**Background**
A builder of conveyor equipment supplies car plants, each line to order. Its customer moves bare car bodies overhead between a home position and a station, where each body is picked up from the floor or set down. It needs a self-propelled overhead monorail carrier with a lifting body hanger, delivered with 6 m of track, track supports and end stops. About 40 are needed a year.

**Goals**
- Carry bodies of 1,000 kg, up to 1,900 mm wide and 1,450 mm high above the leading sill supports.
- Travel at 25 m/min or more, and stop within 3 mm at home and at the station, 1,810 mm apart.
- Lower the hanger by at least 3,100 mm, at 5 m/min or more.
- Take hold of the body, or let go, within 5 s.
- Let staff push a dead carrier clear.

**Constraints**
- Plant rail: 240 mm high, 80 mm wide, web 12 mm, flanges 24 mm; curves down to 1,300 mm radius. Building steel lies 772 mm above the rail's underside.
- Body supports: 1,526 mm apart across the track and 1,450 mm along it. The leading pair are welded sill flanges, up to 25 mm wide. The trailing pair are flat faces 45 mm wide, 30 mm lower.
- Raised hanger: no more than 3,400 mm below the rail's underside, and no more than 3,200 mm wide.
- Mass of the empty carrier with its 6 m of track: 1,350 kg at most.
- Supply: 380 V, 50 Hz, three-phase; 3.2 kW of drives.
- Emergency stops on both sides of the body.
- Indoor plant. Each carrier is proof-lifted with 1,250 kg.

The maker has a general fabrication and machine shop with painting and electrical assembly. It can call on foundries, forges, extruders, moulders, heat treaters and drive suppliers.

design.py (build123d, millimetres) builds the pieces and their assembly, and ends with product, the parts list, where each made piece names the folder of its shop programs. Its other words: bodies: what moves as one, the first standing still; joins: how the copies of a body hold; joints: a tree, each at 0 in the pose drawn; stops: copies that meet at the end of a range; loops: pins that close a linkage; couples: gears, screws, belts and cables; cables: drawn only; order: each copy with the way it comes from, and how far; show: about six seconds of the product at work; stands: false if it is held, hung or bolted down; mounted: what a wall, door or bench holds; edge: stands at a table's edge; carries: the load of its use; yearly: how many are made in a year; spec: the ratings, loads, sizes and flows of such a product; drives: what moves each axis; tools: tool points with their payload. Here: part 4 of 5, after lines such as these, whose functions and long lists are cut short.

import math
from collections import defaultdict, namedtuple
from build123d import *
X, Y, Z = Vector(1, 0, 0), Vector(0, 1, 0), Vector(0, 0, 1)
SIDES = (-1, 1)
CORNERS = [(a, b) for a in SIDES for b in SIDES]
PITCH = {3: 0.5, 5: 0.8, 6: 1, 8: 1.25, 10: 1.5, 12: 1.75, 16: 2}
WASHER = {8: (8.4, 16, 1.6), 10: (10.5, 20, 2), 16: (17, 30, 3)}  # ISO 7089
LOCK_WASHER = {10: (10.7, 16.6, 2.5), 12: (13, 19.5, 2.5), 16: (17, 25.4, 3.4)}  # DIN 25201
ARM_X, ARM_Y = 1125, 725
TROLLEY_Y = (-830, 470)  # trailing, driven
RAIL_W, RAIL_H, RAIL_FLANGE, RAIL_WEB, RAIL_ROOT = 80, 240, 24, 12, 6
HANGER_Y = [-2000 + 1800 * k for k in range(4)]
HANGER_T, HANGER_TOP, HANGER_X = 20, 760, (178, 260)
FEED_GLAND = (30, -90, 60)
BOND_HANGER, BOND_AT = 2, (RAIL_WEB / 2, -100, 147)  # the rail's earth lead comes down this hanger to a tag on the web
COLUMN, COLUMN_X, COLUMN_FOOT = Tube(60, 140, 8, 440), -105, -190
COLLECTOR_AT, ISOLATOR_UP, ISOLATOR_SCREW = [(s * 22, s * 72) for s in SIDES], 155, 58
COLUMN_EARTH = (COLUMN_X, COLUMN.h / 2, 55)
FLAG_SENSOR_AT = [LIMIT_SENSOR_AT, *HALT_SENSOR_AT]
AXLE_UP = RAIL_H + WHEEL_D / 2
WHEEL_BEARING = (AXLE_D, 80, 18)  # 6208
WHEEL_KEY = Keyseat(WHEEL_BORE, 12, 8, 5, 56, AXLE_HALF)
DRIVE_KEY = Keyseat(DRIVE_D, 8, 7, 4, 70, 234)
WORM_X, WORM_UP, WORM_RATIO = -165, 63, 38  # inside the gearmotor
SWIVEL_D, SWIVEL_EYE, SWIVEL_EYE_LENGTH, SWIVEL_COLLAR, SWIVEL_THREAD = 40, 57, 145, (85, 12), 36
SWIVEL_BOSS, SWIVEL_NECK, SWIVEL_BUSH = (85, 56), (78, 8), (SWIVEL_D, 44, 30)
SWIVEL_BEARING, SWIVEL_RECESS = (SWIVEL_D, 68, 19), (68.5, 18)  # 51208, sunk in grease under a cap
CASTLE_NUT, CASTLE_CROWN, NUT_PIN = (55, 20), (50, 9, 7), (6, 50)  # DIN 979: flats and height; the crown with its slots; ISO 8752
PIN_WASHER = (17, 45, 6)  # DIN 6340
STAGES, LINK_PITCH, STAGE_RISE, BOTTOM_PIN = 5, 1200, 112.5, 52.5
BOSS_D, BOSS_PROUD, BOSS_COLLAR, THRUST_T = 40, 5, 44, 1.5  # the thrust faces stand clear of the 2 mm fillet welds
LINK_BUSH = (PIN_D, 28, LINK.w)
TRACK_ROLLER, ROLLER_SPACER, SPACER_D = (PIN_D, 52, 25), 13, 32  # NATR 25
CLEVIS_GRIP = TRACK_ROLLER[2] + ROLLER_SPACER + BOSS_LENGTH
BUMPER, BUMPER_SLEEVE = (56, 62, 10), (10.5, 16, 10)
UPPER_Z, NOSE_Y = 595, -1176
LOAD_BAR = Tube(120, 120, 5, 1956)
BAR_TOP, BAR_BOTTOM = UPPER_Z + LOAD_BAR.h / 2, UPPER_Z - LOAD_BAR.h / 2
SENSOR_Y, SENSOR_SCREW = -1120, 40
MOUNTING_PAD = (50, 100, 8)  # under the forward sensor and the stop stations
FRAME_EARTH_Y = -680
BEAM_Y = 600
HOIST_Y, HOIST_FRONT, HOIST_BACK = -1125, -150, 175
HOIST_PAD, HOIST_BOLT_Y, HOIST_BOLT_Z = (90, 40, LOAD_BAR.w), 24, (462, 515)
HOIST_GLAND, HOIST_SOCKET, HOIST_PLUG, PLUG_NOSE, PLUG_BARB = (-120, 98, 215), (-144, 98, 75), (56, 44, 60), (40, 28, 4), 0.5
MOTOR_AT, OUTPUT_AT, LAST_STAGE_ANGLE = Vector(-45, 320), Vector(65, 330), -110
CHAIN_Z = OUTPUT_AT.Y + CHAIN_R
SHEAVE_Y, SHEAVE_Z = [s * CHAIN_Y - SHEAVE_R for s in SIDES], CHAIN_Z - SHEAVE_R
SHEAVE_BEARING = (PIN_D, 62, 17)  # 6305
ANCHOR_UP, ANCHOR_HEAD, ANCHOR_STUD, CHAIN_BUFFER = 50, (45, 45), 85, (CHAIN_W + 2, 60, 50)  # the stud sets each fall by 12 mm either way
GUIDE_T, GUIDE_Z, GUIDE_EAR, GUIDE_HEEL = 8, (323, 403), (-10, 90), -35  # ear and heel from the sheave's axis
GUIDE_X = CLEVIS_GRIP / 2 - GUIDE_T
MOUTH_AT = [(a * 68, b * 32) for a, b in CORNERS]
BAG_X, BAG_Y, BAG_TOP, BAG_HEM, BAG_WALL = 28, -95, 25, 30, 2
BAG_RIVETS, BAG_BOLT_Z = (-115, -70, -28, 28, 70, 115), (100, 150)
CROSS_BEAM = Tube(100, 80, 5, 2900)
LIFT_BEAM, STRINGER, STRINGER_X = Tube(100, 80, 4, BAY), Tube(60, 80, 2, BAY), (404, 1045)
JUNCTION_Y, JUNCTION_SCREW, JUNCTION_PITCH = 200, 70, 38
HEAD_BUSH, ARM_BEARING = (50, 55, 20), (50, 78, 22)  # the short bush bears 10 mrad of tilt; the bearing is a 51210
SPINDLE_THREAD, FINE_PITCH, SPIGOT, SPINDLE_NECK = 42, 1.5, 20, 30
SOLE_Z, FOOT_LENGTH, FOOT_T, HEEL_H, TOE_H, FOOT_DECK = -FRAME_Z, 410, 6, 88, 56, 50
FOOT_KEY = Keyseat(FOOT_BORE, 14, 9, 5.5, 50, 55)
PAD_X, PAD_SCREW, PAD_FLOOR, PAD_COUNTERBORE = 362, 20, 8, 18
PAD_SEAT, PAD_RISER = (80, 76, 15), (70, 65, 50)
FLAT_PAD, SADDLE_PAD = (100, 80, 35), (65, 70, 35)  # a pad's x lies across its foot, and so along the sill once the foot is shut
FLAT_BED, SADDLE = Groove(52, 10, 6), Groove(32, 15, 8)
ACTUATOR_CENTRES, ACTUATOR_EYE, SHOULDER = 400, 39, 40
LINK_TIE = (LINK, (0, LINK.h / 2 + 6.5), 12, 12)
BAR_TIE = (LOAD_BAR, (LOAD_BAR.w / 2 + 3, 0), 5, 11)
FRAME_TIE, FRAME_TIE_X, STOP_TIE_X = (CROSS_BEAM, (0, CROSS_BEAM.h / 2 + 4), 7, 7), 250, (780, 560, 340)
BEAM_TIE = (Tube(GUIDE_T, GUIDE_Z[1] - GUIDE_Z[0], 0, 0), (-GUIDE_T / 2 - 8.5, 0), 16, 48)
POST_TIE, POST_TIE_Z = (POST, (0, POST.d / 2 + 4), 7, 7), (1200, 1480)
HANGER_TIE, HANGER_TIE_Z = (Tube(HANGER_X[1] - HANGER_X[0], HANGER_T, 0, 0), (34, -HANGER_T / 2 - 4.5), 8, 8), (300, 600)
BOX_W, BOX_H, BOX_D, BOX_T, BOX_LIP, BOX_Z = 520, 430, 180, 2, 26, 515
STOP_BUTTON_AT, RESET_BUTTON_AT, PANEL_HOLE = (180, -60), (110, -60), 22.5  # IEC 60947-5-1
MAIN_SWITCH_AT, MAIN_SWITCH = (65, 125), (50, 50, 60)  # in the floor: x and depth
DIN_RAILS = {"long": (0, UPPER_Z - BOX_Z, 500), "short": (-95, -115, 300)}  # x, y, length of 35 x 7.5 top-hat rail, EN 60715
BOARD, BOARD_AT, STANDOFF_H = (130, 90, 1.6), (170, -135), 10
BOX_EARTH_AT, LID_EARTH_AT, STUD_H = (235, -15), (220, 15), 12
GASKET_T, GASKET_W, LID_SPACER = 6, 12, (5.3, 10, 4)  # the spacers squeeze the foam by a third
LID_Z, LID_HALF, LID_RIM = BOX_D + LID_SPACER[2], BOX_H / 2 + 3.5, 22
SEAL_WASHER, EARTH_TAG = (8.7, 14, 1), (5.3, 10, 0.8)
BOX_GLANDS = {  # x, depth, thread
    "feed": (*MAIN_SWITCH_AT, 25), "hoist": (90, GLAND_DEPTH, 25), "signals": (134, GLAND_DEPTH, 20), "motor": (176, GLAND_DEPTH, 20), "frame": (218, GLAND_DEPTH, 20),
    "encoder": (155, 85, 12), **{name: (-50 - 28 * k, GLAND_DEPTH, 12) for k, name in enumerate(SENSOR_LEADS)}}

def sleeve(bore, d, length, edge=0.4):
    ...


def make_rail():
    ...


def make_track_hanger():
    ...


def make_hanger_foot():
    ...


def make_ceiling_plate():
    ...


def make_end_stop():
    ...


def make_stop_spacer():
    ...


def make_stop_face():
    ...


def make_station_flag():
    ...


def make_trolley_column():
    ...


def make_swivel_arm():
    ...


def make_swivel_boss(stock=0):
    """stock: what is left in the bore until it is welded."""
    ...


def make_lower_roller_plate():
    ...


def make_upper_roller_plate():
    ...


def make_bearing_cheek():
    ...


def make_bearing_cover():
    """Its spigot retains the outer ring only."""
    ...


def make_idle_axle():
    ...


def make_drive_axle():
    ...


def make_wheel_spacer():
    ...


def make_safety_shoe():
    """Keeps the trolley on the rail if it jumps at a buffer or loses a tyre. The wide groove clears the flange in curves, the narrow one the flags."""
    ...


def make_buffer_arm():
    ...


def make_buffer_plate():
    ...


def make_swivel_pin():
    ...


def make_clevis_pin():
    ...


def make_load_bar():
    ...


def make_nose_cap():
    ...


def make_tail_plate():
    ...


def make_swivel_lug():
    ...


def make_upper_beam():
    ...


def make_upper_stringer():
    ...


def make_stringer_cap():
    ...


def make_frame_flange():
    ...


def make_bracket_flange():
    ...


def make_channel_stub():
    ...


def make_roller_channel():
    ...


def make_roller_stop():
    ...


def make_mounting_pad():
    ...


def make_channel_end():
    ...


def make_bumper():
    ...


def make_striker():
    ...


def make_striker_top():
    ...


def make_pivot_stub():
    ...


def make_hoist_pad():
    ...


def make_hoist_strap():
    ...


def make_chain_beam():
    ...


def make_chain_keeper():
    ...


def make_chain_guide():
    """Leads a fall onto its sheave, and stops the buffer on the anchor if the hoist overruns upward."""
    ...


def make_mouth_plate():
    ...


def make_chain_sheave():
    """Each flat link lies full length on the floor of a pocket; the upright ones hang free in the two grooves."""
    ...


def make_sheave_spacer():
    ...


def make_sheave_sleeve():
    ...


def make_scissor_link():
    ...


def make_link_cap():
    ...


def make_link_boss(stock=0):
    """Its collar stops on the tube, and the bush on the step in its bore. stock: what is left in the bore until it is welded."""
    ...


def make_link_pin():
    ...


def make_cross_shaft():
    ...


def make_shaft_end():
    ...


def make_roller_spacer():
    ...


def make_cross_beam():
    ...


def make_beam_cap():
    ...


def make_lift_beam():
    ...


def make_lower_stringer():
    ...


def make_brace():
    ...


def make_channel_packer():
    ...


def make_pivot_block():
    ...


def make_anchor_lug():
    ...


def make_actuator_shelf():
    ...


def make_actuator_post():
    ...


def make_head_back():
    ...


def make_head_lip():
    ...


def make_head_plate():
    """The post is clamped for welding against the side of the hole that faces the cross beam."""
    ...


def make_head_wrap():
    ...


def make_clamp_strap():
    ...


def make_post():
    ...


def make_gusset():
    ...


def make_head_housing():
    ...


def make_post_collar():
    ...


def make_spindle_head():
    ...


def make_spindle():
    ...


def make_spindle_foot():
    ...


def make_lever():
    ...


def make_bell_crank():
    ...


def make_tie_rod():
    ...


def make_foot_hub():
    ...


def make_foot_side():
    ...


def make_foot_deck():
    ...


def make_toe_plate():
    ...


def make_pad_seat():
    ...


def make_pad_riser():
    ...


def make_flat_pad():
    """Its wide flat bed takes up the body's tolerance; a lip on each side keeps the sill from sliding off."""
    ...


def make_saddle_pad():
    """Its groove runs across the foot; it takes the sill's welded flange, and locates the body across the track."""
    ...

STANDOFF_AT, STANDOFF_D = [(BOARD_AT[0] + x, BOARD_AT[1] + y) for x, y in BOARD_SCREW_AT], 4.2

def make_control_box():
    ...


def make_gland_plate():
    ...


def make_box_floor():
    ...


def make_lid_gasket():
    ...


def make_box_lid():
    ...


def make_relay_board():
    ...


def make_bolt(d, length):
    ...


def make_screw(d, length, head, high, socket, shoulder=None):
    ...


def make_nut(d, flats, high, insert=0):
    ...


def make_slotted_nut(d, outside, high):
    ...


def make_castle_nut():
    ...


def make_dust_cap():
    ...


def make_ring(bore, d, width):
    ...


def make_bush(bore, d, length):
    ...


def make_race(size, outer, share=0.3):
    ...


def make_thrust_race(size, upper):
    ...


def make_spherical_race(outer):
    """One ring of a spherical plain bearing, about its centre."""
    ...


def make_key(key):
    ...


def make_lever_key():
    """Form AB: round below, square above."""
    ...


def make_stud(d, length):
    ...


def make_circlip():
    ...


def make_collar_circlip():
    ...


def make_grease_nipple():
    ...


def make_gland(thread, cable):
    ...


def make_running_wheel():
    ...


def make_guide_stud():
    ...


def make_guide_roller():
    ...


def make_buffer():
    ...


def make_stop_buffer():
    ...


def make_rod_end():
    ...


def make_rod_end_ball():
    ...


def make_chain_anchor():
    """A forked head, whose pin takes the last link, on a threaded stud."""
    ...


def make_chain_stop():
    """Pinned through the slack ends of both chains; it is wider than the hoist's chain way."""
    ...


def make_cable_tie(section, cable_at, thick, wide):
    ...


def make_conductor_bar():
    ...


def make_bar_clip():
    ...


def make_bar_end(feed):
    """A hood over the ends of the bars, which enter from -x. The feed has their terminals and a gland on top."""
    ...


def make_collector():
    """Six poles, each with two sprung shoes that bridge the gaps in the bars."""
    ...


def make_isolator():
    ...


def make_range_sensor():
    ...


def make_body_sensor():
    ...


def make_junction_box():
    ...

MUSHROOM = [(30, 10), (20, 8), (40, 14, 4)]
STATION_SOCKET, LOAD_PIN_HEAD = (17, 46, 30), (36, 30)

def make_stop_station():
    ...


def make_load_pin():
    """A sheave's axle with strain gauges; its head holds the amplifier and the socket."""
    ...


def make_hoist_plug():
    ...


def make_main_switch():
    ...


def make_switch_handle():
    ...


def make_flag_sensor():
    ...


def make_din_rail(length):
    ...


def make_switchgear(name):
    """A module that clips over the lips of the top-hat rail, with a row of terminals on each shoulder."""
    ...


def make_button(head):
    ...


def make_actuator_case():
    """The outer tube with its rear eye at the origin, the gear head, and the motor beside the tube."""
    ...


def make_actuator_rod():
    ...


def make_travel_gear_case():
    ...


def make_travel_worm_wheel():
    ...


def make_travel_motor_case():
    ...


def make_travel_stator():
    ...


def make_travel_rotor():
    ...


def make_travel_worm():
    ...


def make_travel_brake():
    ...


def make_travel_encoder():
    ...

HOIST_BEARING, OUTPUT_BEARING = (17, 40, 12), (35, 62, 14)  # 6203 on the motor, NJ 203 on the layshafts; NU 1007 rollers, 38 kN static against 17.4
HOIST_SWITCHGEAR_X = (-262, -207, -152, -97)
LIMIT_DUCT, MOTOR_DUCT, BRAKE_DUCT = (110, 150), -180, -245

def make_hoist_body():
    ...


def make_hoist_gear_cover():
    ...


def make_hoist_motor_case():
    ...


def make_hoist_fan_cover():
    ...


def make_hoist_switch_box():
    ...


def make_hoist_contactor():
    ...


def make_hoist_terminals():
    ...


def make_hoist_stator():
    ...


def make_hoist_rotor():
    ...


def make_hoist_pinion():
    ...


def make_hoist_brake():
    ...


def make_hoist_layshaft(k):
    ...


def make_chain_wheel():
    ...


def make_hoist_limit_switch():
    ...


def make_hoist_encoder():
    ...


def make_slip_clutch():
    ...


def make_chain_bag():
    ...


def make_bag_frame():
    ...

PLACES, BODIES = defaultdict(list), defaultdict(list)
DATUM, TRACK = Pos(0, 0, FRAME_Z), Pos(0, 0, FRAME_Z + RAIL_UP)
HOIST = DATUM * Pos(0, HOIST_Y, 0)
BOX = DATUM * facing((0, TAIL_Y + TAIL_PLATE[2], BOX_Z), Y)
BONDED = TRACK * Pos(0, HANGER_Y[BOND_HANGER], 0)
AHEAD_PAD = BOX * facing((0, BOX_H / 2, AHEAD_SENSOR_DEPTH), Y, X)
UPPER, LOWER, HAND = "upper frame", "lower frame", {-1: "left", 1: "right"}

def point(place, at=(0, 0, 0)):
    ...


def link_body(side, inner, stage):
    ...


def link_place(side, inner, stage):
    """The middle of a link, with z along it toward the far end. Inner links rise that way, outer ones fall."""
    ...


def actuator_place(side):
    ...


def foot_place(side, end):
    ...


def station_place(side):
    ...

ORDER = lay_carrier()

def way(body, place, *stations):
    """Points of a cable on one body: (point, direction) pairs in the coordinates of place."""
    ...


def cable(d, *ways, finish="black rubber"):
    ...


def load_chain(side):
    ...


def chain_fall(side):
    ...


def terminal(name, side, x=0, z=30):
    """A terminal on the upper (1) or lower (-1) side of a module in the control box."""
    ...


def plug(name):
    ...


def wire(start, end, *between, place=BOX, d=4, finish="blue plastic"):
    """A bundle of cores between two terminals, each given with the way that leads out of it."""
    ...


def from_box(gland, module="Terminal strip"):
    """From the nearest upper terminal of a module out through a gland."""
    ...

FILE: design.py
def to_the_hoist(gland, lane):
    """Over the back of the box, down beside the load bar, and along the chain beam in its upper (1), middle or lower (-1) lane."""
    x, z = -105 + 20 * lane, BEAM_RUN[1] + BEAM_TIE[2] * lane
    return way(UPPER, DATUM, (((x - BOX_GLANDS[gland][0]) / 2, 780 + 15 * lane, 815 + 10 * lane), -Y), ((x, 725, 755), -Z), ((x, 725, 470), -Z),
               ((x + 10, 630, z), (0.3, -1, 0)), *[((BEAM_RUN[0], y, z), -Y) for y in (515, -615)])


def along_the_bar(gland, lane, stations):
    """Over the back of the box and along the right side of the load bar, in its upper (1) or lower (-1) lane."""
    return from_box(gland, "Controller") + way(UPPER, DATUM, ((130, 780, 790 + 3 * lane), (-0.6, -1, -0.3)),
                                               *[((BAR_TIE[1][0], y, UPPER_Z + up + 3 * lane), -Y) for y, up in BAR_RUN], *stations)


def down_the_scissors():
    """Along the tops of the left links, with a loop round each knee; on the uppermost link underneath, away from the roller channel."""
    stations, top, knee = [], LINK_TIE[1][1], LINK_PITCH / 2
    for stage in range(STAGES, 0, -1):
        inner = stage % 2 == 1
        on = -1 if inner else 1  # the way it runs along the link; the next link lies on the other side in x
        up = -top if stage == STAGES else top
        points = [((on * 20, 1.3 * up, -on * (knee + 65)), Z * on), ((0, up, -on * (knee + 10)), Z * on), ((0, up, 0), Z * on)]
        if stage > 1:
            points += [((0, up, on * (knee - 70)), Z * on), ((on * 20, up, on * (knee + 65)), Z * on), ((-on * 31, (up + top) / 2 + 5, on * (knee + 115)), X * -on)]
        else:
            points += [((0, up, on * (knee - 110)), Z * on), ((on * 70, up + 12, on * (knee - 40)), X * on)]
        stations += way(link_body(-1, inner, stage), link_place(-1, inner, stage), *points)
    return stations


def trolley_earth(body, place, start):
    """Bonds a trolley's frame to the earth terminal of its collector or isolator."""
    x, y, z = COLUMN_EARTH
    return cable(3, way(body, place, (start, Y), (((start[0] + x) / 2, y + 25, (start[2] + z) / 2), (x - start[0], 0, z - start[2])), ((x, y + 3.5, z), -Y)), finish="green plastic")


def actuator_lead(side):
    return cable(7, way(LOWER, DATUM, ((side * 60, JUNCTION_Y + JUNCTION_PITCH, 28), X * side), ((side * 120, 330, 12), Y), ((side * 120, 520, 4), Y),
                        *[((side * (FRAME_TIE_X + x), BEAM_Y, 4), X * side) for x in (-50, 20)], ((side * 420, 720, 40), (side, 0.6, 0.2))),
                 way(f"{HAND[side]} actuator", actuator_place(side), ((-40, 56, 0), X), ((26, 56, 0), X)))


def stop_lead(side):
    """Up the back of the post, and under the far beam to the junction box."""
    x, y, under = side * ARM_X, ARM_Y + POST_TIE[1][1], -CROSS_BEAM.h - 4
    return cable(7, way(LOWER, station_place(side), (STATION_SOCKET, Y)),
                 way(LOWER, DATUM, ((x, y, SOLE_Z + POST_TIE_Z[0] - 20), Z), ((x, y, -200), Z), ((x - side * 80, y, -120), X * -side), ((side * 900, 690, -105), (-side, -1.5, 0.2)),
                     *[((side * at, BEAM_Y, under), X * -side) for at in (STOP_TIE_X[0] + 20, STOP_TIE_X[-1] - 20)],
                     ((side * 190, 510, under), -Y), ((side * 160, 280, 10), (-side * 0.3, -1, 0.3)), ((side * 60, JUNCTION_Y, 28), X * -side)))


def flag_lead(k):
    x, y = FLAG_SENSOR_AT[k]
    return cable(5, from_box(f"flag {k + 1}", "Controller"),
                 way("drive trolley", DRIVEN, ((52 + 6 * k, 260, -170), (0, -1, 1)), ((52 + 6 * k, y + 45, -105), -Y), ((x + 24, y, -100), -X), ((x, y, -69), Z)))


def load_pin_socket(k):
    return (CLEVIS_GRIP / 2 + LOAD_PIN_HEAD[1], SHEAVE_Y[k], SHEAVE_Z), -X


def button_lead(at, side):
    return (at[0] + side * 5, at[1], LID_Z + BOX_T - 40), -Z


TRAILING, DRIVEN = (TRACK * Pos(0, y, 0) for y in TROLLEY_Y)

BEAM_RUN = (BEAM_TIE[1][0] - GUIDE_X - GUIDE_T / 2, sum(GUIDE_Z) / 2)
BAR_RUN = [(650, 58), (550, 58), (330, 0), (-430, 0), (-550, 58), (-650, 58)]  # y, rise over the cross members
BOND_RUN = (sum(HANGER_X) / 2 + HANGER_TIE[1][0], HANGER_TIE[1][1])
SWITCH_TOP = BOX_T - BOX_H / 2 + MAIN_SWITCH[2]

# Supply rails
#   380 V three-phase, fused at 16 A in the building: end feed > conductor bars > collector > 7 x 2.5 mm2 feed, unbroken > lockable main switch > breaker.
#   380 V switched, 8 A: breaker > main contactor > inverter, and overload relay > 12 x 1.5 mm2 link > hoist contactors.
#   24 V, 20 A (30 A for 4 s): power supply > fourth pole of the main contactor > relay board, with a slow 4 A fuse for each actuator.
#   24 V, 2.5 A: control supply > controller, sensors, encoders, safety relay and contactor coils, 1.6 A.
#   Earth: its own bar and shoes, a core in every 380 V cable, and a tag each on the box, its lid, the upper frame, both trolleys and the rail.
# Loads
#   Hoist motor 5.2 A (26 A starting) and its brake: main, up, down and fast contactors in the hoist; its limit switch and winding thermostats break their coils.
#     The overload relay trips on a stall or a lost phase, and the slip clutch limits the pull.
#   Travel motor 2 A (3 A peak) and its brake: inverter with brake output > 7 x 1.5 mm2 > isolator > terminal box.
#   Actuators 3 A each (12 A starting or stalled): two relay bridges on the board > 18 x 0.75 mm2 down the scissors > junction box.
# Inputs of the controller
#   Hoist encoder (height) and the limit switch's raised and lowered contacts: 12 x 0.5 mm2 from the hoist's plug. The carrier travels only when raised.
#   Two load pins, a lead each: over 880 kg on a fall stops lifting, under 100 kg (a slack or broken chain) stops the hoist, and the feet open only unloaded.
#   Travel encoder, two halt sensors, the limit sensor and two range sensors: a lead each.
#   Body sensor and the actuators' end switches: through the junction box. Commands and the station's reset: the first signal bar.
# Emergency stop
#   The stop stations on both far posts and the button on the lid lie in series in both channels of the safety relay; the line's stop loop, on the second signal bar, enables it.
#   The relay drops the main contactor, which cuts both motors, whose brakes fall, and the actuators. It tells the controller, which clears its commands,
#   and it closes again only on a reset, never on the release of a button.
CABLES = [
    *map(chain_fall, SIDES), *map(load_chain, SIDES),
    cable(16, way("track", PLACES["End feed"][0], (FEED_GLAND, -Y)), way("track", TRACK, ((-108, HANGER_Y[-1], HANGER_TOP), Z))),
    cable(8, way("track", BONDED, (Vector(BOND_AT) + X * 3.5, X), ((150, BOND_RUN[1], 140), X), ((*BOND_RUN, 245), Z), ((*BOND_RUN, HANGER_TOP), Z)), finish="#8f8a4a plastic"),
    cable(16, way(UPPER, BOX, *[((MAIN_SWITCH_AT[0], y, MAIN_SWITCH_AT[1]), Y) for y in (SWITCH_TOP, BOX_H / 2 + 30)]), to_the_hoist("feed", 1),
          way(UPPER, HOIST, ((-200, 175, 365), (-0.6, -1, 0)), ((-228, 98, 440), Z), ((-150, 215, 660), (0.4, 0.5, 1))),
          way("trailing trolley", TRAILING, ((COLUMN_X, 0, -265), Z), ((COLUMN_X, 0, COLUMN_FOOT), Z), ((COLUMN_X, 0, 55), Z), ((COLUMN_X + COLUMN.w / 2, 0, RAIL_H / 2 + 5), (1, 0, 0.8)))),
    cable(16, from_box("hoist"), to_the_hoist("hoist", 0), way(UPPER, HOIST, ((HOIST_GLAND[0], 180, 335), -Y), *[((*HOIST_GLAND[:2], z), -Z) for z in (250, 115)])),
    cable(12, from_box("signals"), to_the_hoist("signals", -1),
          way(UPPER, HOIST, ((-110, 350, 325), (-0.3, -1, -0.4)), ((HOIST_SOCKET[0], 215, 170), -Z), ((HOIST_SOCKET[0], 205, -20), -Z), ((HOIST_SOCKET[0], 150, -72), -Y),
              (Vector(HOIST_SOCKET) - Z * (HOIST_PLUG[2] + 18), Z))),
    cable(12, from_box("motor"), way("drive trolley", DRIVEN, ((-190, 380, -180), Z), ((-197, 270, -70), -Y), ((-197, 100, -110), -Y), ((-197, 22, -30), Z), ((-197, 22, ISOLATOR_UP - 65), Z))),
    cable(12, way("drive trolley", DRIVEN, ((-197, -60, ISOLATOR_UP), -Y), ((-244, -145, 260), Z), ((-244, -145, AXLE_UP + WORM_UP - 55), Z))),
    cable(5, from_box("encoder"), way("drive trolley", DRIVEN, ((-180, 385, -180), Z), ((-186, 270, -65), -Y), ((-170, -20, 10), (0, -1, 0.6)), ((-175, -115, 170), Z), ((-244, -110, AXLE_UP + WORM_UP - 55), Z))),
    *map(flag_lead, range(len(FLAG_SENSOR_AT))),
    cable(5, from_box("ahead", "Controller"), way(UPPER, AHEAD_PAD, ((-30, 80, 62), (1, 0, 0.3)), ((0, 33, MOUNTING_PAD[2] + 60), -Y))),
    cable(5, along_the_bar("behind", 1, [((BAR_TIE[1][0], -920, BAR_TOP + 1), -Y), ((0, SENSOR_Y + 33, BAR_TOP + 60), -Y)])),
    cable(5, along_the_bar("near pin", -1, [((85, -750, 560), (0.1, -0.3, -1)), ((112, SHEAVE_Y[0], SHEAVE_Z + 35), -Z), load_pin_socket(0)])),
    cable(5, from_box("far pin", "Controller"), way(UPPER, DATUM, ((200, 790, 790), (-0.5, -1, 0)), ((160, 740, 700), (-0.2, -0.2, -1)), ((112, SHEAVE_Y[1], SHEAVE_Z + 35), -Z), load_pin_socket(1))),
    cable(12, from_box("frame"), way(UPPER, DATUM, ((-275, 835, 815), -X), ((-410, 800, 690), (-0.5, -0.5, -1))), down_the_scissors(),
          way(LOWER, DATUM, ((-250, -330, 60), (0.3, 1, -0.1)), ((-140, 90, 28), Y), ((-60, JUNCTION_Y - JUNCTION_PITCH, 28), X))),
    *map(actuator_lead, SIDES), *map(stop_lead, SIDES),
    trolley_earth("trailing trolley", TRAILING, (-70, 35, 50)), trolley_earth("drive trolley", DRIVEN, (-160, 40, 120)),
    cable(3, way("trailing trolley", TRAILING, (Vector(COLUMN_EARTH) + Y * 3.5, Y), ((-135, 110, 20), -Z), ((-135, 110, -230), -Z)),
          way(UPPER, DATUM, ((-50, FRAME_EARTH_Y + 120, BAR_TOP + 130), -Z), ((0, FRAME_EARTH_Y, BAR_TOP + 3.5), -Z)), finish="green plastic"),
    cable(5, way(LOWER, DATUM, ((60, JUNCTION_Y - JUNCTION_PITCH, 28), X), ((90, 125, 0), (0, -1, -1)), ((80, 35, -85), (0, -1, -0.7)), ((33, 0, -LIFT_BEAM.h - 25), -X))),
    wire(((MAIN_SWITCH_AT[0] + 13, SWITCH_TOP, MAIN_SWITCH_AT[1]), Y), terminal("Terminal strip", -1, -30, 45), ((88, -70, 55), (0.1, 1, -0.4))),  # the feed's earth and signal cores
    wire(((MAIN_SWITCH_AT[0] - 13, SWITCH_TOP, MAIN_SWITCH_AT[1] - 17), Y), terminal("Breaker", -1, 10, 50), ((48, -50, 104), (-0.3, 1, -0.2)), d=6),
    wire(terminal("Breaker", 1), terminal("Main contactor", 1), ((-35, 148, 30), -X), d=6),
    wire(terminal("Main contactor", -1, -10), terminal("Inverter", 1), d=6),
    wire(terminal("Main contactor", -1, 10, 45), terminal("Overload relay", 1, 0, 45), d=6),
    wire(terminal("Overload relay", -1, 0, 45), terminal("Terminal strip", -1, -55, 45), ((38, -186, 45), X), ((64, -155, 45), Y), d=6),
    wire(terminal("Breaker", 1, 0, 50), terminal("Power supply", 1, -15, 85), ((-15, 148, 90), (-0.3, 0, 1)), ((-55, 105, 140), (-0.6, -1, 0)), ((-135, 20, 125), (-0.6, -1, -0.4))),
    wire(terminal("Power supply", 1, -25, 85), terminal("Control supply", 1, 0, 85), ((-185, -33, 85), -X)),
    wire(terminal("Inverter", 1, 22, 18), terminal("Terminal strip", -1, 45, 18), ((50, -10, 18), X), d=6),
    wire(terminal("Control supply", 1), terminal("Controller", -1, -40)),
    wire(terminal("Control supply", 1, 10, 60), terminal("Safety relay", -1, -6, 60)),
    wire(terminal("Controller", -1, 15), terminal("Inverter", 1, -24)),
    wire(terminal("Controller", 1, 42, 18), terminal("Terminal strip", 1, -15, 18), ((-95, 160, 18), X), ((70, 160, 18), X), d=8),
    wire(terminal("Controller", -1, 28, 45), plug("left commands"), ((0, -20, 62), (1, -0.3, 0))),
    wire(terminal("Controller", -1, 40, 50), plug("right commands"), ((30, -12, 70), (1, -0.3, 0))),
    wire(plug("left actuator"), terminal("Terminal strip", -1, 30, 42), ((156, -125, 58), Y)),
    wire(plug("right actuator"), terminal("Terminal strip", -1, 75, 42), ((210, -125, 58), Y)),
    wire(terminal("Safety relay", -1, -6, 88), button_lead(STOP_BUTTON_AT, -1), ((-60, -10, 92), X), ((130, -25, 92), X)),
    wire(button_lead(STOP_BUTTON_AT, 1), terminal("Terminal strip", -1, 62, 52)),
    wire(terminal("Terminal strip", 1, -90, 52), terminal("Safety relay", 1, 6, 80), ((-25, 172, 66), -X)),
    wire(terminal("Safety relay", -1, 6, 84), button_lead(RESET_BUTTON_AT, -1), ((-55, 2, 84), X), ((60, -20, 84), X), d=3),
    wire(button_lead(RESET_BUTTON_AT, 1), terminal("Safety relay", -1, 6, 78), ((60, -12, 78), -X), ((-55, 8, 78), -X), d=3),
    wire(terminal("Safety relay", 1, 6, 60), terminal("Main contactor", 1, 0, 60), ((-77, 146, 60), X), d=3),
    wire(terminal("Safety relay", -1, -6, 40), terminal("Controller", -1, 45, 36), ((-116, 16, 38), -X), d=3),
    wire(terminal("Power supply", 1, 0, 70), terminal("Main contactor", -1, -16, 60), d=5),
    wire(((*BOX_EARTH_AT, STUD_H), Z), terminal("Terminal strip", -1, 92, 42), finish="green plastic"),
    wire(((*LID_EARTH_AT, LID_Z + BOX_T - STUD_H), -Z), ((*BOX_EARTH_AT, STUD_H), Z), ((238, -85, 100), -Z), finish="green plastic"),
    wire(plug("supply"), terminal("Main contactor", -1, 0, 66), ((110, -100, 72), (-1, 1, 0)), ((0, -35, 72), (-1, 0.4, 0)), d=5),
    wire(((-250, 78, 100), -Y), ((HOIST_SWITCHGEAR_X[0], -37, 105), Y), place=HOIST, d=8),
    *[wire(((a + 10, -113, 105), -Y), ((b - 10, -113, 105), -Y), (((a + b) / 2, -131, 105), X), place=HOIST) for a, b in zip(HOIST_SWITCHGEAR_X, HOIST_SWITCHGEAR_X[1:])],
    wire(((HOIST_SWITCHGEAR_X[1] + 13, MOTOR_AT.X, 129), Z), ((MOTOR_DUCT, MOTOR_AT.X, MOTOR_AT.Y - 66), -Z), ((MOTOR_DUCT, MOTOR_AT.X, 200), Z), place=HOIST, d=8),
    wire(((BRAKE_DUCT, MOTOR_AT.X, 129), Z), ((BRAKE_DUCT, MOTOR_AT.X, MOTOR_AT.Y - 68), -Z), place=HOIST),
    wire(((180, 85, OUTPUT_AT.Y - 28), -Z), ((-100, LIMIT_DUCT[0], 115), Z), ((120, *LIMIT_DUCT), -X), ((-55, *LIMIT_DUCT), -X), place=HOIST),
    wire(((140, OUTPUT_AT.X + 27, OUTPUT_AT.Y), Y), ((-113, LIMIT_DUCT[0], 115), Z), ((140, 125, 290), -Z), *[((x, LIMIT_DUCT[0], LIMIT_DUCT[1] + 3.5), -X) for x in (110, -70)], place=HOIST, d=3)]


# ---------------------------------------------------------------- the product

MILD, S355, ALLOY, LIGHT_ALLOY, BRONZE = "mild steel S235", "structural steel S355", "alloy steel 42CrMo4", "aluminium A380", "phosphor bronze"
RED, DARK_RED, BLUE, GREEN, BLACK, GREY, SLATE = (f"#{colour} paint" for colour in ("9e2420", "5e1a18", "23507a", "2a8038", "1c1d20", "c4c6c0", "39485a"))
STEEL, ZINC, BLACKENED, AMBER, PALE = "steel", "zinc steel", "blackened steel", "#6b4e24 plastic", "#a8a8a2 plastic"
GEARMOTOR = "monorail drive: induction motor 380 V 0.75 kW 2 A with brake and encoder, worm gearbox 38:1, hollow shaft 30, clutch release"
CHAIN_HOIST = "twin-chain hoist 1600 kg: two-speed induction motor 380 V 2.2 kW 5.2 A with brake, thermostats, slip clutch, limit switch, absolute encoder and spur gearbox 99:1"
CHAIN_BAG = "chain bag of coated fabric on a steel rim, for 2 x 6 m of chain"
ACTUATOR = "self-locking lead screw linear actuator 24 V 3 A, 750 N, static hold 4000 N, 45 mm/s, stroke 200, with settable end switches"
PAYLOAD = 1000


def thread(outside, d, at, along, length, pitch):
    return {"male": outside, "d": d, "pitch": pitch or PITCH[d], "from": list(at), "to": list(Vector(at) + along * length)}


def male(d, at, along, length, pitch=None):
    return thread(True, d, at, along, length, pitch)


def female(d, at, along, length, pitch=None):
    return thread(False, d, at, along, length, pitch)


def made(folder, material, finish):
    return {"folder": folder, "material": material, "finish": finish}


def bought(name, finish, grams, *threads, material="steel", **more):
    return {"bought": name, "finish": finish, "material": material, "grams": grams, **({"threads": list(threads)} if threads else {}), **more}


def copies(name, shape):
    return [place * shape for place in PLACES[name]]


HOIST_THREADS = [
    *[female(12, (a * LOAD_BAR.w / 2, b * HOIST_BOLT_Y, HOIST_BOLT_Z[0]), X * -a, 26) for a, b in CORNERS],
    *[female(10, (x, HOIST_BACK, CHAIN_Z + z), -Y, 15) for x, z in MOUTH_AT],
    *[female(8, (BAG_X, HOIST_FRONT, z), Y, 18) for z in BAG_BOLT_Z]]
PADS = {f"{pad}-{k + 1}": point(foot_place(side, end), (PAD_X, 0, FOOT_DECK + high))
        for k, side in enumerate(SIDES) for pad, end, high in (("Flat pad", -1, PAD_SEAT[2] + FLAT_PAD[2] - FLAT_BED.depth), ("Saddle pad", 1, PAD_RISER[2] + SADDLE_PAD[2] - SADDLE.depth))}

if __name__ == "__main__":
    assembly = Compound(children=[
        *copies("Rail", make_rail()),  # Rail
        *copies("Track hanger", make_track_hanger()),  # Track hanger
        *copies("Hanger foot", make_hanger_foot()),  # Hanger foot
        *copies("Ceiling plate", make_ceiling_plate()),  # Ceiling plate
        *copies("End stop", make_end_stop()),  # End stop
        *copies("Stop spacer", make_stop_spacer()),  # Stop spacer
        *copies("Stop face", make_stop_face()),  # Stop face
        *copies("Station flag", make_station_flag()),  # Station flag
        *copies("Trolley column", make_trolley_column()),  # Trolley column
        *copies("Swivel arm", make_swivel_arm()),  # Swivel arm
        *copies("Swivel boss", make_swivel_boss()),  # Swivel boss
        *copies("Lower roller plate", make_lower_roller_plate()),  # Lower roller plate
        *copies("Upper roller plate", make_upper_roller_plate()),  # Upper roller plate
        *copies("Bearing cheek", make_bearing_cheek()),  # Bearing cheek
        *copies("Bearing cover", make_bearing_cover()),  # Bearing cover
        *copies("Idle axle", make_idle_axle()),  # Idle axle
        *copies("Drive axle", make_drive_axle()),  # Drive axle
        *copies("Wheel spacer", make_wheel_spacer()),  # Wheel spacer
        *copies("Safety shoe", make_safety_shoe()),  # Safety shoe
        *copies("Buffer arm", make_buffer_arm()),  # Buffer arm
        *copies("Buffer plate", make_buffer_plate()),  # Buffer plate
        *copies("Swivel pin", make_swivel_pin()),  # Swivel pin
        *copies("Clevis pin", make_clevis_pin()),  # Clevis pin
        *copies("Load bar", make_load_bar()),  # Load bar
        *copies("Nose cap", make_nose_cap()),  # Nose cap
        *copies("Tail plate", make_tail_plate()),  # Tail plate
        *copies("Swivel lug", make_swivel_lug()),  # Swivel lug
        *copies("Upper beam", make_upper_beam()),  # Upper beam
        *copies("Upper stringer", make_upper_stringer()),  # Upper stringer
        *copies("Stringer cap", make_stringer_cap()),  # Stringer cap
        *copies("Frame flange", make_frame_flange()),  # Frame flange
        *copies("Bracket flange", make_bracket_flange()),  # Bracket flange
        *copies("Channel stub", make_channel_stub()),  # Channel stub
        *copies("Roller channel", make_roller_channel()),  # Roller channel
        *copies("Channel end", make_channel_end()),  # Channel end
        *copies("Roller stop", make_roller_stop()),  # Roller stop
        *copies("Bumper", make_bumper()),  # Bumper
        *copies("Striker", make_striker()),  # Striker
        *copies("Striker top", make_striker_top()),  # Striker top
        *copies("Pivot stub", make_pivot_stub()),  # Pivot stub
        *copies("Hoist pad", make_hoist_pad()),  # Hoist pad
        *copies("Hoist strap", make_hoist_strap()),  # Hoist strap
        *copies("Chain beam", make_chain_beam()),  # Chain beam
        *copies("Chain keeper", make_chain_keeper()),  # Chain keeper
        *copies("Chain guide", make_chain_guide()),  # Chain guide
        *copies("Mouth plate", make_mouth_plate()),  # Mouth plate
        *copies("Chain sheave", make_chain_sheave()),  # Chain sheave
        *copies("Sheave spacer", make_sheave_spacer()),  # Sheave spacer
        *copies("Sheave sleeve", make_sheave_sleeve()),  # Sheave sleeve
        *copies("Scissor link", make_scissor_link()),  # Scissor link
        *copies("Link cap", make_link_cap()),  # Link cap
        *copies("Link boss", make_link_boss()),  # Link boss
        *copies("Link pin", make_link_pin()),  # Link pin
        *copies("Cross shaft", make_cross_shaft()),  # Cross shaft
        *copies("Shaft end", make_shaft_end()),  # Shaft end
        *copies("Roller spacer", make_roller_spacer()),  # Roller spacer
        *copies("Cross beam", make_cross_beam()),  # Cross beam
        *copies("Beam cap", make_beam_cap()),  # Beam cap
        *copies("Lift beam", make_lift_beam()),  # Lift beam
        *copies("Lower stringer", make_lower_stringer()),  # Lower stringer
        *copies("Brace", make_brace()),  # Brace
        *copies("Channel packer", make_channel_packer()),  # Channel packer
        *copies("Pivot block", make_pivot_block()),  # Pivot block
        *copies("Anchor lug", make_anchor_lug()),  # Anchor lug
        *copies("Actuator shelf", make_actuator_shelf()),  # Actuator shelf
        *copies("Actuator post", make_actuator_post()),  # Actuator post
        *copies("Head back", make_head_back()),  # Head back
        *copies("Head lip", make_head_lip()),  # Head lip
        *copies("Head plate", make_head_plate()),  # Head plate
        *copies("Head wrap", make_head_wrap()),  # Head wrap
        *copies("Post", make_post()),  # Post
        *copies("Gusset", make_gusset()),  # Gusset
        *copies("Head housing", make_head_housing()),  # Head housing
        *copies("Post collar", make_post_collar()),  # Post collar
        *copies("Clamp strap", make_clamp_strap()),  # Clamp strap
        *copies("Spindle head", make_spindle_head()),  # Spindle head
        *copies("Spindle", make_spindle()),  # Spindle
        *copies("Spindle foot", make_spindle_foot()),  # Spindle foot
        *copies("Lever", make_lever()),  # Lever
        *copies("Bell crank", make_bell_crank()),  # Bell crank
        *copies("Tie rod", make_tie_rod()),  # Tie rod
        *copies("Foot hub", make_foot_hub()),  # Foot hub
        *copies("Foot side", make_foot_side()),  # Foot side
        *copies("Foot deck", make_foot_deck()),  # Foot deck
        *copies("Toe plate", make_toe_plate()),  # Toe plate
        *copies("Pad seat", make_pad_seat()),  # Pad seat
        *copies("Pad riser", make_pad_riser()),  # Pad riser
        *copies("Flat pad", make_flat_pad()),  # Flat pad
        *copies("Saddle pad", make_saddle_pad()),  # Saddle pad
        *copies("Control box", make_control_box()),  # Control box
        *copies("Gland plate", make_gland_plate()),  # Gland plate
        *copies("Mounting pad", make_mounting_pad()),  # Mounting pad
        *copies("Box floor", make_box_floor()),  # Box floor
        *copies("Lid gasket", make_lid_gasket()),  # Lid gasket
        *copies("Box lid", make_box_lid()),  # Box lid
        *copies("Relay board", make_relay_board()),  # Relay board
        *copies("Bolt M16x50", make_bolt(16, 50)),  # Bolt M16x50
        *copies("Rod bolt", make_bolt(16, 45)),  # Rod bolt
        *copies("Bolt M12x130", make_bolt(12, 130)),  # Bolt M12x130
        *copies("Bolt M12x35", make_bolt(12, 35)),  # Bolt M12x35
        *copies("Bolt M16x90", make_bolt(16, 90)),  # Bolt M16x90
        *copies("Bolt M10x35", make_bolt(10, 35)),  # Bolt M10x35
        *copies("Hoist bolt", make_bolt(12, 30)),  # Hoist bolt
        *copies("Bolt M10x25", make_bolt(10, 25)),  # Bolt M10x25
        *copies("Bolt M8x16", make_bolt(8, 16)),  # Bolt M8x16
        *copies("Trip screw", make_bolt(8, 20)),  # Trip screw
        *copies("Screw M10x200", make_screw(10, 200, 16, 10, 8)),  # Screw M10x200
        *copies("Screw M8x20", make_screw(8, 20, 13, 8, 6)),  # Screw M8x20
        *copies("Screw M8x40", make_screw(8, 40, 13, 8, 6)),  # Screw M8x40
        *copies("Screw M6x12", make_screw(6, 12, 10, 6, 5)),  # Screw M6x12
        *copies("Screw M5x12", make_screw(5, 12, 9.5, 2.75, 3)),  # Screw M5x12
        *copies("Screw M6x16", make_screw(6, 16, 10, 6, 5)),  # Screw M6x16
        *copies("Screw M5x8", make_screw(5, 8, 9.5, 2.75, 3)),  # Screw M5x8
        *copies("Screw M5x16", make_screw(5, 16, 9.5, 2.75, 3)),  # Screw M5x16
        *copies("Screw M3x6", make_screw(3, 6, 5.5, 3, 2.5)),  # Screw M3x6
        *copies("Lock nut M16", make_nut(16, 24, 14.8, 4.8)),  # Lock nut M16
        *copies("Thin nut M16", make_nut(16, 24, 8)),  # Thin nut M16
        *copies("Trip nut", make_nut(8, 13, 6.8)),  # Trip nut
        *copies("Lock nut M12", make_nut(12, 18, 10.8, 3.6)),  # Lock nut M12
        *copies("Lock nut M5", make_nut(5, 8, 4.7, 1.5)),  # Lock nut M5
        *copies("Stud", make_stud(5, STUD_H)),  # Stud
        *copies("Washer M10", make_ring(*WASHER[10])),  # Washer M10
        *copies("Washer M8", make_ring(*WASHER[8])),  # Washer M8
        *copies("Washer M16", make_ring(*WASHER[16])),  # Washer M16
        *copies("Standoff", make_ring(3, STANDOFF_D, STANDOFF_H)),  # Standoff
        *copies("Pin washer", make_ring(*PIN_WASHER)),  # Pin washer
        *copies("Lock washer M10", make_ring(*LOCK_WASHER[10])),  # Lock washer M10
        *copies("Lock washer M12", make_ring(*LOCK_WASHER[12])),  # Lock washer M12
        *copies("Lock washer M16", make_ring(*LOCK_WASHER[16])),  # Lock washer M16
        *copies("Seal washer", make_ring(*SEAL_WASHER)),  # Seal washer
        *copies("Earth tag", make_ring(*EARTH_TAG)),  # Earth tag
        *copies("Lid spacer", make_ring(*LID_SPACER)),  # Lid spacer
        *copies("Bumper sleeve", make_ring(*BUMPER_SLEEVE)),  # Bumper sleeve
        *copies("Stop buffer", make_stop_buffer()),  # Stop buffer
        *copies("End feed", make_bar_end(True)),  # End feed
        *copies("End cap", make_bar_end(False)),  # End cap
        *copies("Shoulder screw", make_screw(12, SHOULDER + 18, 24, 11, 8, (15.98, SHOULDER))),  # Shoulder screw
        *copies("Spindle nut", make_nut(SPINDLE_THREAD, 65, 26, 8)),  # Spindle nut
        *copies("Foot nut", make_slotted_nut(SPINDLE_THREAD, 68, 18)),  # Foot nut
        *copies("Swivel nut", make_castle_nut()),  # Swivel nut
        *copies("Spring pin", make_ring(3.6, *NUT_PIN)),  # Spring pin
        *copies("Dust cap", make_dust_cap()),  # Dust cap
        *copies("Circlip", make_circlip()),  # Circlip
        *copies("Collar circlip", make_collar_circlip()),  # Collar circlip
        *copies("Grease nipple", make_grease_nipple()),  # Grease nipple
        *copies("Wheel key", make_key(WHEEL_KEY)),  # Wheel key
        *copies("Drive key", make_key(DRIVE_KEY)),  # Drive key
        *copies("Lever key", make_lever_key()),  # Lever key
        *copies("Foot key", make_key(FOOT_KEY)),  # Foot key
        *copies("Link bush", make_bush(*LINK_BUSH)),  # Link bush
        *copies("Swivel bush", make_bush(*SWIVEL_BUSH)),  # Swivel bush
        *copies("Head bush", make_bush(*HEAD_BUSH)),  # Head bush
        *copies("Collar bearing outer", make_spherical_race(True)),  # Collar bearing outer
        *copies("Collar bearing inner", make_spherical_race(False)),  # Collar bearing inner
        *copies("Thrust washer", make_ring(26, 44, THRUST_T)),  # Thrust washer
        *copies("Wheel bearing outer", make_race(WHEEL_BEARING, True)),  # Wheel bearing outer
        *copies("Wheel bearing inner", make_race(WHEEL_BEARING, False)),  # Wheel bearing inner
        *copies("Sheave bearing outer", make_race(SHEAVE_BEARING, True)),  # Sheave bearing outer
        *copies("Sheave bearing inner", make_race(SHEAVE_BEARING, False)),  # Sheave bearing inner
        *copies("Track roller", make_race(TRACK_ROLLER, True, 0.45)),  # Track roller
        *copies("Track roller inner", make_race(TRACK_ROLLER, False, 0.45)),  # Track roller inner
        *copies("Swivel thrust race", make_thrust_race(SWIVEL_BEARING, False)),  # Swivel thrust race
        *copies("Swivel thrust washer", make_thrust_race(SWIVEL_BEARING, True)),  # Swivel thrust washer
        *copies("Arm thrust race", make_thrust_race(ARM_BEARING, False)),  # Arm thrust race
        *copies("Arm thrust washer", make_thrust_race(ARM_BEARING, True)),  # Arm thrust washer
        *copies("Rod end", make_rod_end()),  # Rod end
        *copies("Rod end ball", make_rod_end_ball()),  # Rod end ball
        *copies("Running wheel", make_running_wheel()),  # Running wheel
        *copies("Guide stud", make_guide_stud()),  # Guide stud
        *copies("Guide roller", make_guide_roller()),  # Guide roller
        *copies("Buffer", make_buffer()),  # Buffer
        *copies("Chain anchor", make_chain_anchor()),  # Chain anchor
        *copies("Chain buffer", sleeve(*CHAIN_BUFFER, 3)),  # Chain buffer
        *copies("Chain stop", make_chain_stop()),  # Chain stop
        *copies("Travel gear case", make_travel_gear_case()),  # Travel gear case
        *copies("Travel motor case", make_travel_motor_case()),  # Travel motor case
        *copies("Travel stator", make_travel_stator()),  # Travel stator
        *copies("Travel rotor", make_travel_rotor()),  # Travel rotor
        *copies("Travel worm", make_travel_worm()),  # Travel worm
        *copies("Travel brake", make_travel_brake()),  # Travel brake
        *copies("Travel encoder", make_travel_encoder()),  # Travel encoder
        *copies("Travel worm wheel", make_travel_worm_wheel()),  # Travel worm wheel
        *copies("Travel output bearing", sleeve(45.04, 75, 16)),  # Travel output bearing
        *copies("Travel motor bearing", sleeve(17.04, 40, 12)),  # Travel motor bearing
        *copies("Hoist body", make_hoist_body()),  # Hoist body
        *copies("Hoist gear cover", make_hoist_gear_cover()),  # Hoist gear cover
        *copies("Hoist motor case", make_hoist_motor_case()),  # Hoist motor case
        *copies("Hoist fan cover", make_hoist_fan_cover()),  # Hoist fan cover
        *copies("Hoist switch box", make_hoist_switch_box()),  # Hoist switch box
        *copies("Hoist stator", make_hoist_stator()),  # Hoist stator
        *copies("Hoist rotor", make_hoist_rotor()),  # Hoist rotor
        *copies("Hoist pinion", make_hoist_pinion()),  # Hoist pinion
        *copies("Hoist brake", make_hoist_brake()),  # Hoist brake
        *copies("First layshaft", make_hoist_layshaft(1)),  # First layshaft
        *copies("Second layshaft", make_hoist_layshaft(2)),  # Second layshaft
        *copies("Chain wheel", make_chain_wheel()),  # Chain wheel
        *copies("Hoist bearing", sleeve(HOIST_BEARING[0] + 0.04, *HOIST_BEARING[1:])),  # Hoist bearing
        *copies("Hoist output bearing", sleeve(OUTPUT_BEARING[0] + 0.04, *OUTPUT_BEARING[1:])),  # Hoist output bearing
        *copies("Hoist limit switch", make_hoist_limit_switch()),  # Hoist limit switch
        *copies("Hoist encoder", make_hoist_encoder()),  # Hoist encoder
        *copies("Slip clutch", make_slip_clutch()),  # Slip clutch
        *copies("Hoist contactor", make_hoist_contactor()),  # Hoist contactor
        *copies("Hoist terminals", make_hoist_terminals()),  # Hoist terminals
        *copies("Chain bag", make_chain_bag()),  # Chain bag
        *copies("Bag frame", make_bag_frame()),  # Bag frame
        *copies("Actuator case", make_actuator_case()),  # Actuator case
        *copies("Actuator rod", make_actuator_rod()),  # Actuator rod
        *copies("Link tie", make_cable_tie(*LINK_TIE)),  # Link tie
        *copies("Bar tie", make_cable_tie(*BAR_TIE)),  # Bar tie
        *copies("Beam tie", make_cable_tie(*BEAM_TIE)),  # Beam tie
        *copies("Frame tie", make_cable_tie(*FRAME_TIE)),  # Frame tie
        *copies("Post tie", make_cable_tie(*POST_TIE)),  # Post tie
        *copies("Hanger tie", make_cable_tie(*HANGER_TIE)),  # Hanger tie
        *copies("Conductor bar", make_conductor_bar()),  # Conductor bar
        *copies("Bar clip", make_bar_clip()),  # Bar clip
        *copies("Collector", make_collector()),  # Collector
        *copies("Isolator", make_isolator()),  # Isolator
        *copies("Range sensor", make_range_sensor()),  # Range sensor
        *copies("Body sensor", make_body_sensor()),  # Body sensor
        *copies("Flag sensor", make_flag_sensor()),  # Flag sensor
        *copies("Junction box", make_junction_box()),  # Junction box
        *copies("Load pin", make_load_pin()),  # Load pin
        *copies("Hoist plug", make_hoist_plug()),  # Hoist plug
        *copies("Stop station", make_stop_station()),  # Stop station
        *copies("Gland M25", make_gland(25, 16)),  # Gland M25
        *copies("Gland M20", make_gland(20, 12)),  # Gland M20
        *copies("Gland M12", make_gland(12, 5)),  # Gland M12
        *copies("DIN rail long", make_din_rail(DIN_RAILS["long"][2])),  # DIN rail long
        *copies("DIN rail short", make_din_rail(DIN_RAILS["short"][2])),  # DIN rail short
        *copies("Terminal strip", make_switchgear("Terminal strip")),  # Terminal strip
        *copies("Breaker", make_switchgear("Breaker")),  # Breaker
        *copies("Main contactor", make_switchgear("Main contactor")),  # Main contactor
        *copies("Controller", make_switchgear("Controller")),  # Controller
        *copies("Inverter", make_switchgear("Inverter")),  # Inverter
        *copies("Power supply", make_switchgear("Power supply")),  # Power supply
        *copies("Control supply", make_switchgear("Control supply")),  # Control supply
        *copies("Overload relay", make_switchgear("Overload relay")),  # Overload relay
        *copies("Safety relay", make_switchgear("Safety relay")),  # Safety relay
        *copies("Main switch", make_main_switch()),  # Main switch
        *copies("Switch handle", make_switch_handle()),  # Switch handle
        *copies("Stop button", make_button(MUSHROOM)),  # Stop button
        *copies("Reset button", make_button([(30, 10), (22, 3)])),  # Reset button
        *copies("Button nut", make_nut(22, 28, 6)),  # Button nut
    ])

product = {
    "name": "Electrified monorail carrier with chain hoist and four-arm body hanger",
    "yearly": 40,
    "pieces": {
        "Rail": made("rail", "aluminium 6063-T6", "aluminium"),
        "Track hanger": made("track_hanger", S355, BLUE),
        "Hanger foot": made("hanger_foot", MILD, BLUE),
        "Ceiling plate": made("ceiling_plate", MILD, BLUE),
        "End stop": made("end_stop", S355, BLUE),
        "Stop spacer": made("stop_spacer", MILD, BLUE),
        "Stop face": made("stop_face", S355, BLUE),
        "Station flag": made("station_flag", MILD, ZINC),
        "Trolley column": made("trolley_column", S355, RED),
        "Swivel arm": made("swivel_arm", S355, RED),
        "Swivel boss": made("swivel_boss", S355, RED),
        "Lower roller plate": made("lower_roller_plate", S355, RED),
        "Upper roller plate": made("upper_roller_plate", S355, RED),
        "Bearing cheek": made("bearing_cheek", S355, RED),
        "Bearing cover": made("bearing_cover", MILD, RED),
        "Idle axle": made("idle_axle", ALLOY, BLACKENED),
        "Drive axle": made("drive_axle", ALLOY, BLACKENED),
        "Wheel spacer": made("wheel_spacer", MILD, BLACKENED),
        "Safety shoe": made("safety_shoe", "PA6", AMBER),
        "Buffer arm": made("buffer_arm", MILD, RED),
        "Buffer plate": made("buffer_plate", MILD, RED),

        "Swivel pin": made("swivel_pin", ALLOY, BLACKENED),
        "Clevis pin": made("clevis_pin", ALLOY, BLACKENED),
        "Load bar": made("load_bar", MILD, RED),
        "Nose cap": made("nose_cap", MILD, RED),
        "Tail plate": made("tail_plate", MILD, RED),
        "Swivel lug": made("swivel_lug", MILD, RED),
        "Upper beam": made("upper_beam", MILD, RED),
        "Upper stringer": made("upper_stringer", MILD, RED),
        "Stringer cap": made("stringer_cap", MILD, RED),
        "Frame flange": made("frame_flange", MILD, RED),
        "Bracket flange": made("bracket_flange", MILD, RED),
        "Channel stub": made("channel_stub", MILD, RED),
        "Roller channel": made("roller_channel", MILD, RED),
        "Channel end": made("channel_end", MILD, RED),
        "Roller stop": made("roller_stop", MILD, RED),
        "Bumper": made("bumper", "rubber NR", "black rubber"),
        "Striker": made("striker", MILD, "white paint"),
        "Striker top": made("striker_top", MILD, "white paint"),
        "Pivot stub": made("pivot_stub", S355, RED),
        "Hoist pad": made("hoist_pad", MILD, RED),
        "Hoist strap": made("hoist_strap", MILD, BLACK),
        "Chain beam": made("chain_beam", MILD, RED),
        "Chain keeper": made("chain_keeper", MILD, RED),
        "Chain guide": made("chain_guide", S355, RED),
        "Mouth plate": made("mouth_plate", MILD, RED),
        "Chain sheave": made("chain_sheave", "case-hardening steel 16MnCr5", BLACKENED),
        "Sheave spacer": made("sheave_spacer", MILD, BLACKENED),
        "Sheave sleeve": made("sheave_sleeve", MILD, BLACKENED),
        "Scissor link": made("scissor_link", MILD, RED),
        "Link cap": made("link_cap", MILD, RED),
        "Link boss": made("link_boss", MILD, RED),
        "Link pin": made("link_pin", ALLOY, RED),
        "Cross shaft": made("cross_shaft", MILD, RED),
        "Shaft end": made("shaft_end", S355, RED),
        "Roller spacer": made("roller_spacer", MILD, BLACKENED),
        "Cross beam": made("cross_beam", S355, RED),
        "Beam cap": made("beam_cap", MILD, RED),
        "Lift beam": made("lift_beam", MILD, RED),
        "Lower stringer": made("lower_stringer", MILD, RED),
        "Brace": made("brace", MILD, RED),
        "Channel packer": made("channel_packer", MILD, RED),
        "Pivot block": made("pivot_block", MILD, RED),
        "Anchor lug": made("anchor_lug", S355, RED),
        "Actuator shelf": made("actuator_shelf", S355, RED),
        "Actuator post": made("actuator_post", MILD, RED),
        "Head back": made("head_back", MILD, RED),
        "Head lip": made("head_lip", MILD, RED),
        "Head plate": made("head_plate", MILD, RED),
        "Head wrap": made("head_wrap", MILD, RED),
        "Post": made("post", MILD, RED),
        "Gusset": made("gusset", MILD, RED),
        "Head housing": made("head_housing", MILD, RED),
        "Post collar": made("post_collar", MILD, RED),
        "Clamp strap": made("clamp_strap", S355, RED),
        "Spindle head": made("spindle_head", S355, RED),
        "Spindle": made("spindle", S355, RED),
        "Spindle foot": made("spindle_foot", S355, RED),
        "Lever": made("lever", MILD, RED),
        "Bell crank": made("bell_crank", MILD, RED),
        "Tie rod": made("tie_rod", MILD, RED),
        "Foot hub": made("foot_hub", MILD, RED),
        "Foot side": made("foot_side", MILD, RED),
        "Foot deck": made("foot_deck", MILD, RED),
        "Toe plate": made("toe_plate", MILD, RED),
        "Pad seat": made("pad_seat", MILD, RED),
        "Pad riser": made("pad_riser", MILD, RED),
        "Flat pad": made("flat_pad", "PA6", AMBER),
        "Saddle pad": made("saddle_pad", "PA6", AMBER),
        "Control box": made("control_box", "steel DC01", GREY),
        "Gland plate": made("gland_plate", MILD, GREY),
        "Mounting pad": made("mounting_pad", MILD, RED),
        "Box floor": made("box_floor", "steel DC01", GREY),
        "Lid gasket": made("lid_gasket", "foam", "black rubber"),
        "Box lid": made("box_lid", "steel DC01", GREY),
        "Relay board": made("relay_board", "FR4", "green plastic"),
        "Bolt M16x50": {"bought": "ISO4017 M16x50"},
        "Rod bolt": {"bought": "ISO4017 M16x45", "finish": RED},
        "Bolt M12x130": {"bought": "ISO4017 M12x130", "finish": RED},
        "Bolt M12x35": {"bought": "ISO4017 M12x35", "finish": RED},
        "Bolt M16x90": {"bought": "ISO4017 M16x90"},
        "Bolt M10x35": {"bought": "ISO4017 M10x35"},
        "Hoist bolt": {"bought": "ISO4017 M12x30", "finish": BLACKENED},
        "Bolt M10x25": {"bought": "ISO4017 M10x25"},
        "Bolt M8x16": {"bought": "ISO4017 M8x16"},
        "Trip screw": {"bought": "ISO4017 M8x20", "finish": BLACKENED},
        "Screw M10x200": {"bought": "ISO4762 M10x200"},
        "Screw M8x20": {"bought": "ISO4762 M8x20"},
        "Screw M8x40": {"bought": "ISO4762 M8x40"},
        "Screw M6x12": {"bought": "ISO4762 M6x12"},
        "Screw M5x12": {"bought": "ISO7380 M5x12"},
        "Screw M6x16": {"bought": "ISO4762 M6x16"},
        "Screw M5x8": {"bought": "ISO7380 M5x8"},
        "Screw M5x16": {"bought": "ISO7380 M5x16"},
        "Screw M3x6": {"bought": "ISO4762 M3x6"},
        "Lock nut M16": {"bought": "ISO7040 M16", "finish": DARK_RED},
        "Thin nut M16": {"bought": "ISO4035 M16", "finish": RED},
        "Trip nut": {"bought": "ISO4032 M8", "finish": BLACKENED},
        "Lock nut M12": {"bought": "ISO7040 M12"},
        "Lock nut M5": {"bought": "ISO7040 M5"},
        "Stud": {"bought": "STUD M5x12"},
        "Washer M10": {"bought": "ISO7089 M10"},
        "Washer M8": {"bought": "ISO7089 M8"},
        "Washer M16": {"bought": "ISO7089 M16"},
        "Standoff": {"bought": "STANDOFF M3x10"},
        "Pin washer": bought("hardened washer DIN 6340 17 x 45 x 6", RED, 64),
        "Lock washer M10": bought("wedge lock washer DIN 25201 M10", ZINC, 2.4),
        "Lock washer M12": bought("wedge lock washer DIN 25201 M12", ZINC, 3),
        "Lock washer M16": bought("wedge lock washer DIN 25201 M16", ZINC, 7),
        "Seal washer": bought("bonded seal washer M8", ZINC, 0.7),
        "Earth tag": bought("ring terminal M5 for 2.5 mm2", "copper", 0.5, material="copper"),
        "Lid spacer": bought("steel spacer 5.3 x 10 x 4", ZINC, 1.8),
        "Bumper sleeve": bought("steel spacer 10.5 x 16 x 10", ZINC, 9),
        "Stop buffer": bought("cellular polyurethane crane buffer 80 x 120 with stud M12", "black rubber", 450, male(12, (0, 0, 0), -Z, 35), material="TPU"),
        "End feed": bought("six-pole end feed box 500 V 100 A with gland M25", PALE, 600, material="PA6"),
        "End cap": bought("six-pole conductor bar end cap", "black plastic", 120, material="PA6"),
        "Shoulder screw": bought("shoulder screw ISO 7379 16 x 40", BLACKENED, 110, male(12, (0, 0, -SHOULDER), -Z, 18)),
        "Spindle nut": bought("self-locking hexagon nut M42 x 1.5", RED, 540, female(SPINDLE_THREAD, (0, 0, 0), Z, 34, FINE_PITCH)),
        "Foot nut": bought("self-locking slotted nut M42 x 1.5", BLACKENED, 300, female(SPINDLE_THREAD, (0, 0, 0), Z, 18, FINE_PITCH)),
        "Swivel nut": bought("castle nut DIN 979 M36 x 1.5", BLACKENED, 300, female(SWIVEL_THREAD, (0, 0, 0), Z, CASTLE_NUT[1] + CASTLE_CROWN[1], FINE_PITCH)),
        "Spring pin": bought("slotted spring pin ISO 8752 6 x 50", BLACKENED, 7, material="spring steel"),
        "Dust cap": bought("push-on dust cap 76 x 50", "black rubber", 55, material="rubber NBR"),
        "Circlip": bought("circlip DIN 471 40 x 1.75", BLACKENED, 6, material="spring steel", flexible=True),
        "Collar circlip": bought("circlip DIN 472 90 x 3", BLACKENED, 37, material="spring steel", flexible=True),
        "Grease nipple": bought("grease nipple DIN 71412 M10 x 1", RED, 8, male(10, (0, 0, 0), -Z, 6, 1)),
        "Wheel key": bought("parallel key DIN 6885 A 12 x 8 x 56", STEEL, 40),
        "Drive key": bought("parallel key DIN 6885 A 8 x 7 x 70", STEEL, 30),
        "Lever key": bought("parallel key DIN 6885 AB 12 x 8 x 22", STEEL, 15),
        "Foot key": bought("parallel key DIN 6885 A 14 x 9 x 50", STEEL, 46),
        "Link bush": bought("self-lubricating wrapped bronze bush 25 x 28 x 50", BRONZE, 52, material=BRONZE),
        "Swivel bush": bought("self-lubricating wrapped bronze bush 40 x 44 x 30", BRONZE, 68, material=BRONZE),
        "Head bush": bought("self-lubricating wrapped bronze bush 50 x 55 x 20", BRONZE, 70, material=BRONZE),
        "Collar bearing outer": bought("spherical plain bearing GE 60 ES-2RS 60 x 90 x 44", STEEL, 450),
        "Collar bearing inner": bought("spherical plain bearing GE 60 ES-2RS 60 x 90 x 44", STEEL, 580),
        "Thrust washer": bought("bronze thrust washer ISO 6525 26 x 44 x 1.5", BRONZE, 13, material=BRONZE),
        "Wheel bearing outer": bought("ball bearing 6208-2RS 40 x 80 x 18", STEEL, 260),
        "Wheel bearing inner": bought("ball bearing 6208-2RS 40 x 80 x 18", STEEL, 110),
        "Sheave bearing outer": bought("ball bearing 6305-2RS 25 x 62 x 17", STEEL, 165),
        "Sheave bearing inner": bought("ball bearing 6305-2RS 25 x 62 x 17", STEEL, 65),
        "Track roller": bought("yoke track roller bearing NATR 25, 25 x 52 x 25", STEEL, 170),
        "Track roller inner": bought("yoke track roller bearing NATR 25, 25 x 52 x 25", STEEL, 110),
        "Swivel thrust race": bought("thrust ball bearing 51208", STEEL, 175),
        "Swivel thrust washer": bought("thrust ball bearing 51208", STEEL, 100),
        "Arm thrust race": bought("thrust ball bearing 51210", STEEL, 240),
        "Arm thrust washer": bought("thrust ball bearing 51210", STEEL, 140),
        "Rod end": bought("rod end bearing M16, ISO 12240-4 K", RED, 170, male(16, (66, 0, 0), -X, 40)),
        "Rod end ball": bought("rod end bearing M16, ISO 12240-4 K", STEEL, 50),
        "Running wheel": bought("drive wheel 200 x 60, polyurethane on iron, keyed bore 42, 1400 kg", AMBER, 6500),
        "Guide stud": bought("polyurethane guide roller 80 x 24 on ball bearing stud M16", ZINC, 290, male(16, (0, 0, -48), Z, 28)),
        "Guide roller": bought("polyurethane guide roller 80 x 24 on ball bearing stud M16", "#a9a59a plastic", 330, material="TPU"),
        "Buffer": bought("rubber buffer 45 x 30 with stud M10", "black rubber", 80, male(10, (0, 0, 0), -Z, 10), material="rubber NR"),
        "Chain anchor": bought("chain anchor with stud M16 for 7 x 21 load chain, 1600 kg", BLACKENED, 660, male(16, (0, 0, 0), -Z, ANCHOR_STUD)),
        "Chain buffer": bought("chain buffer 26 x 60 x 50", "black rubber", 130, material="rubber NR"),
        "Chain stop": bought("cushioned end stop for two 7 x 21 load chains", BLACKENED, 800),
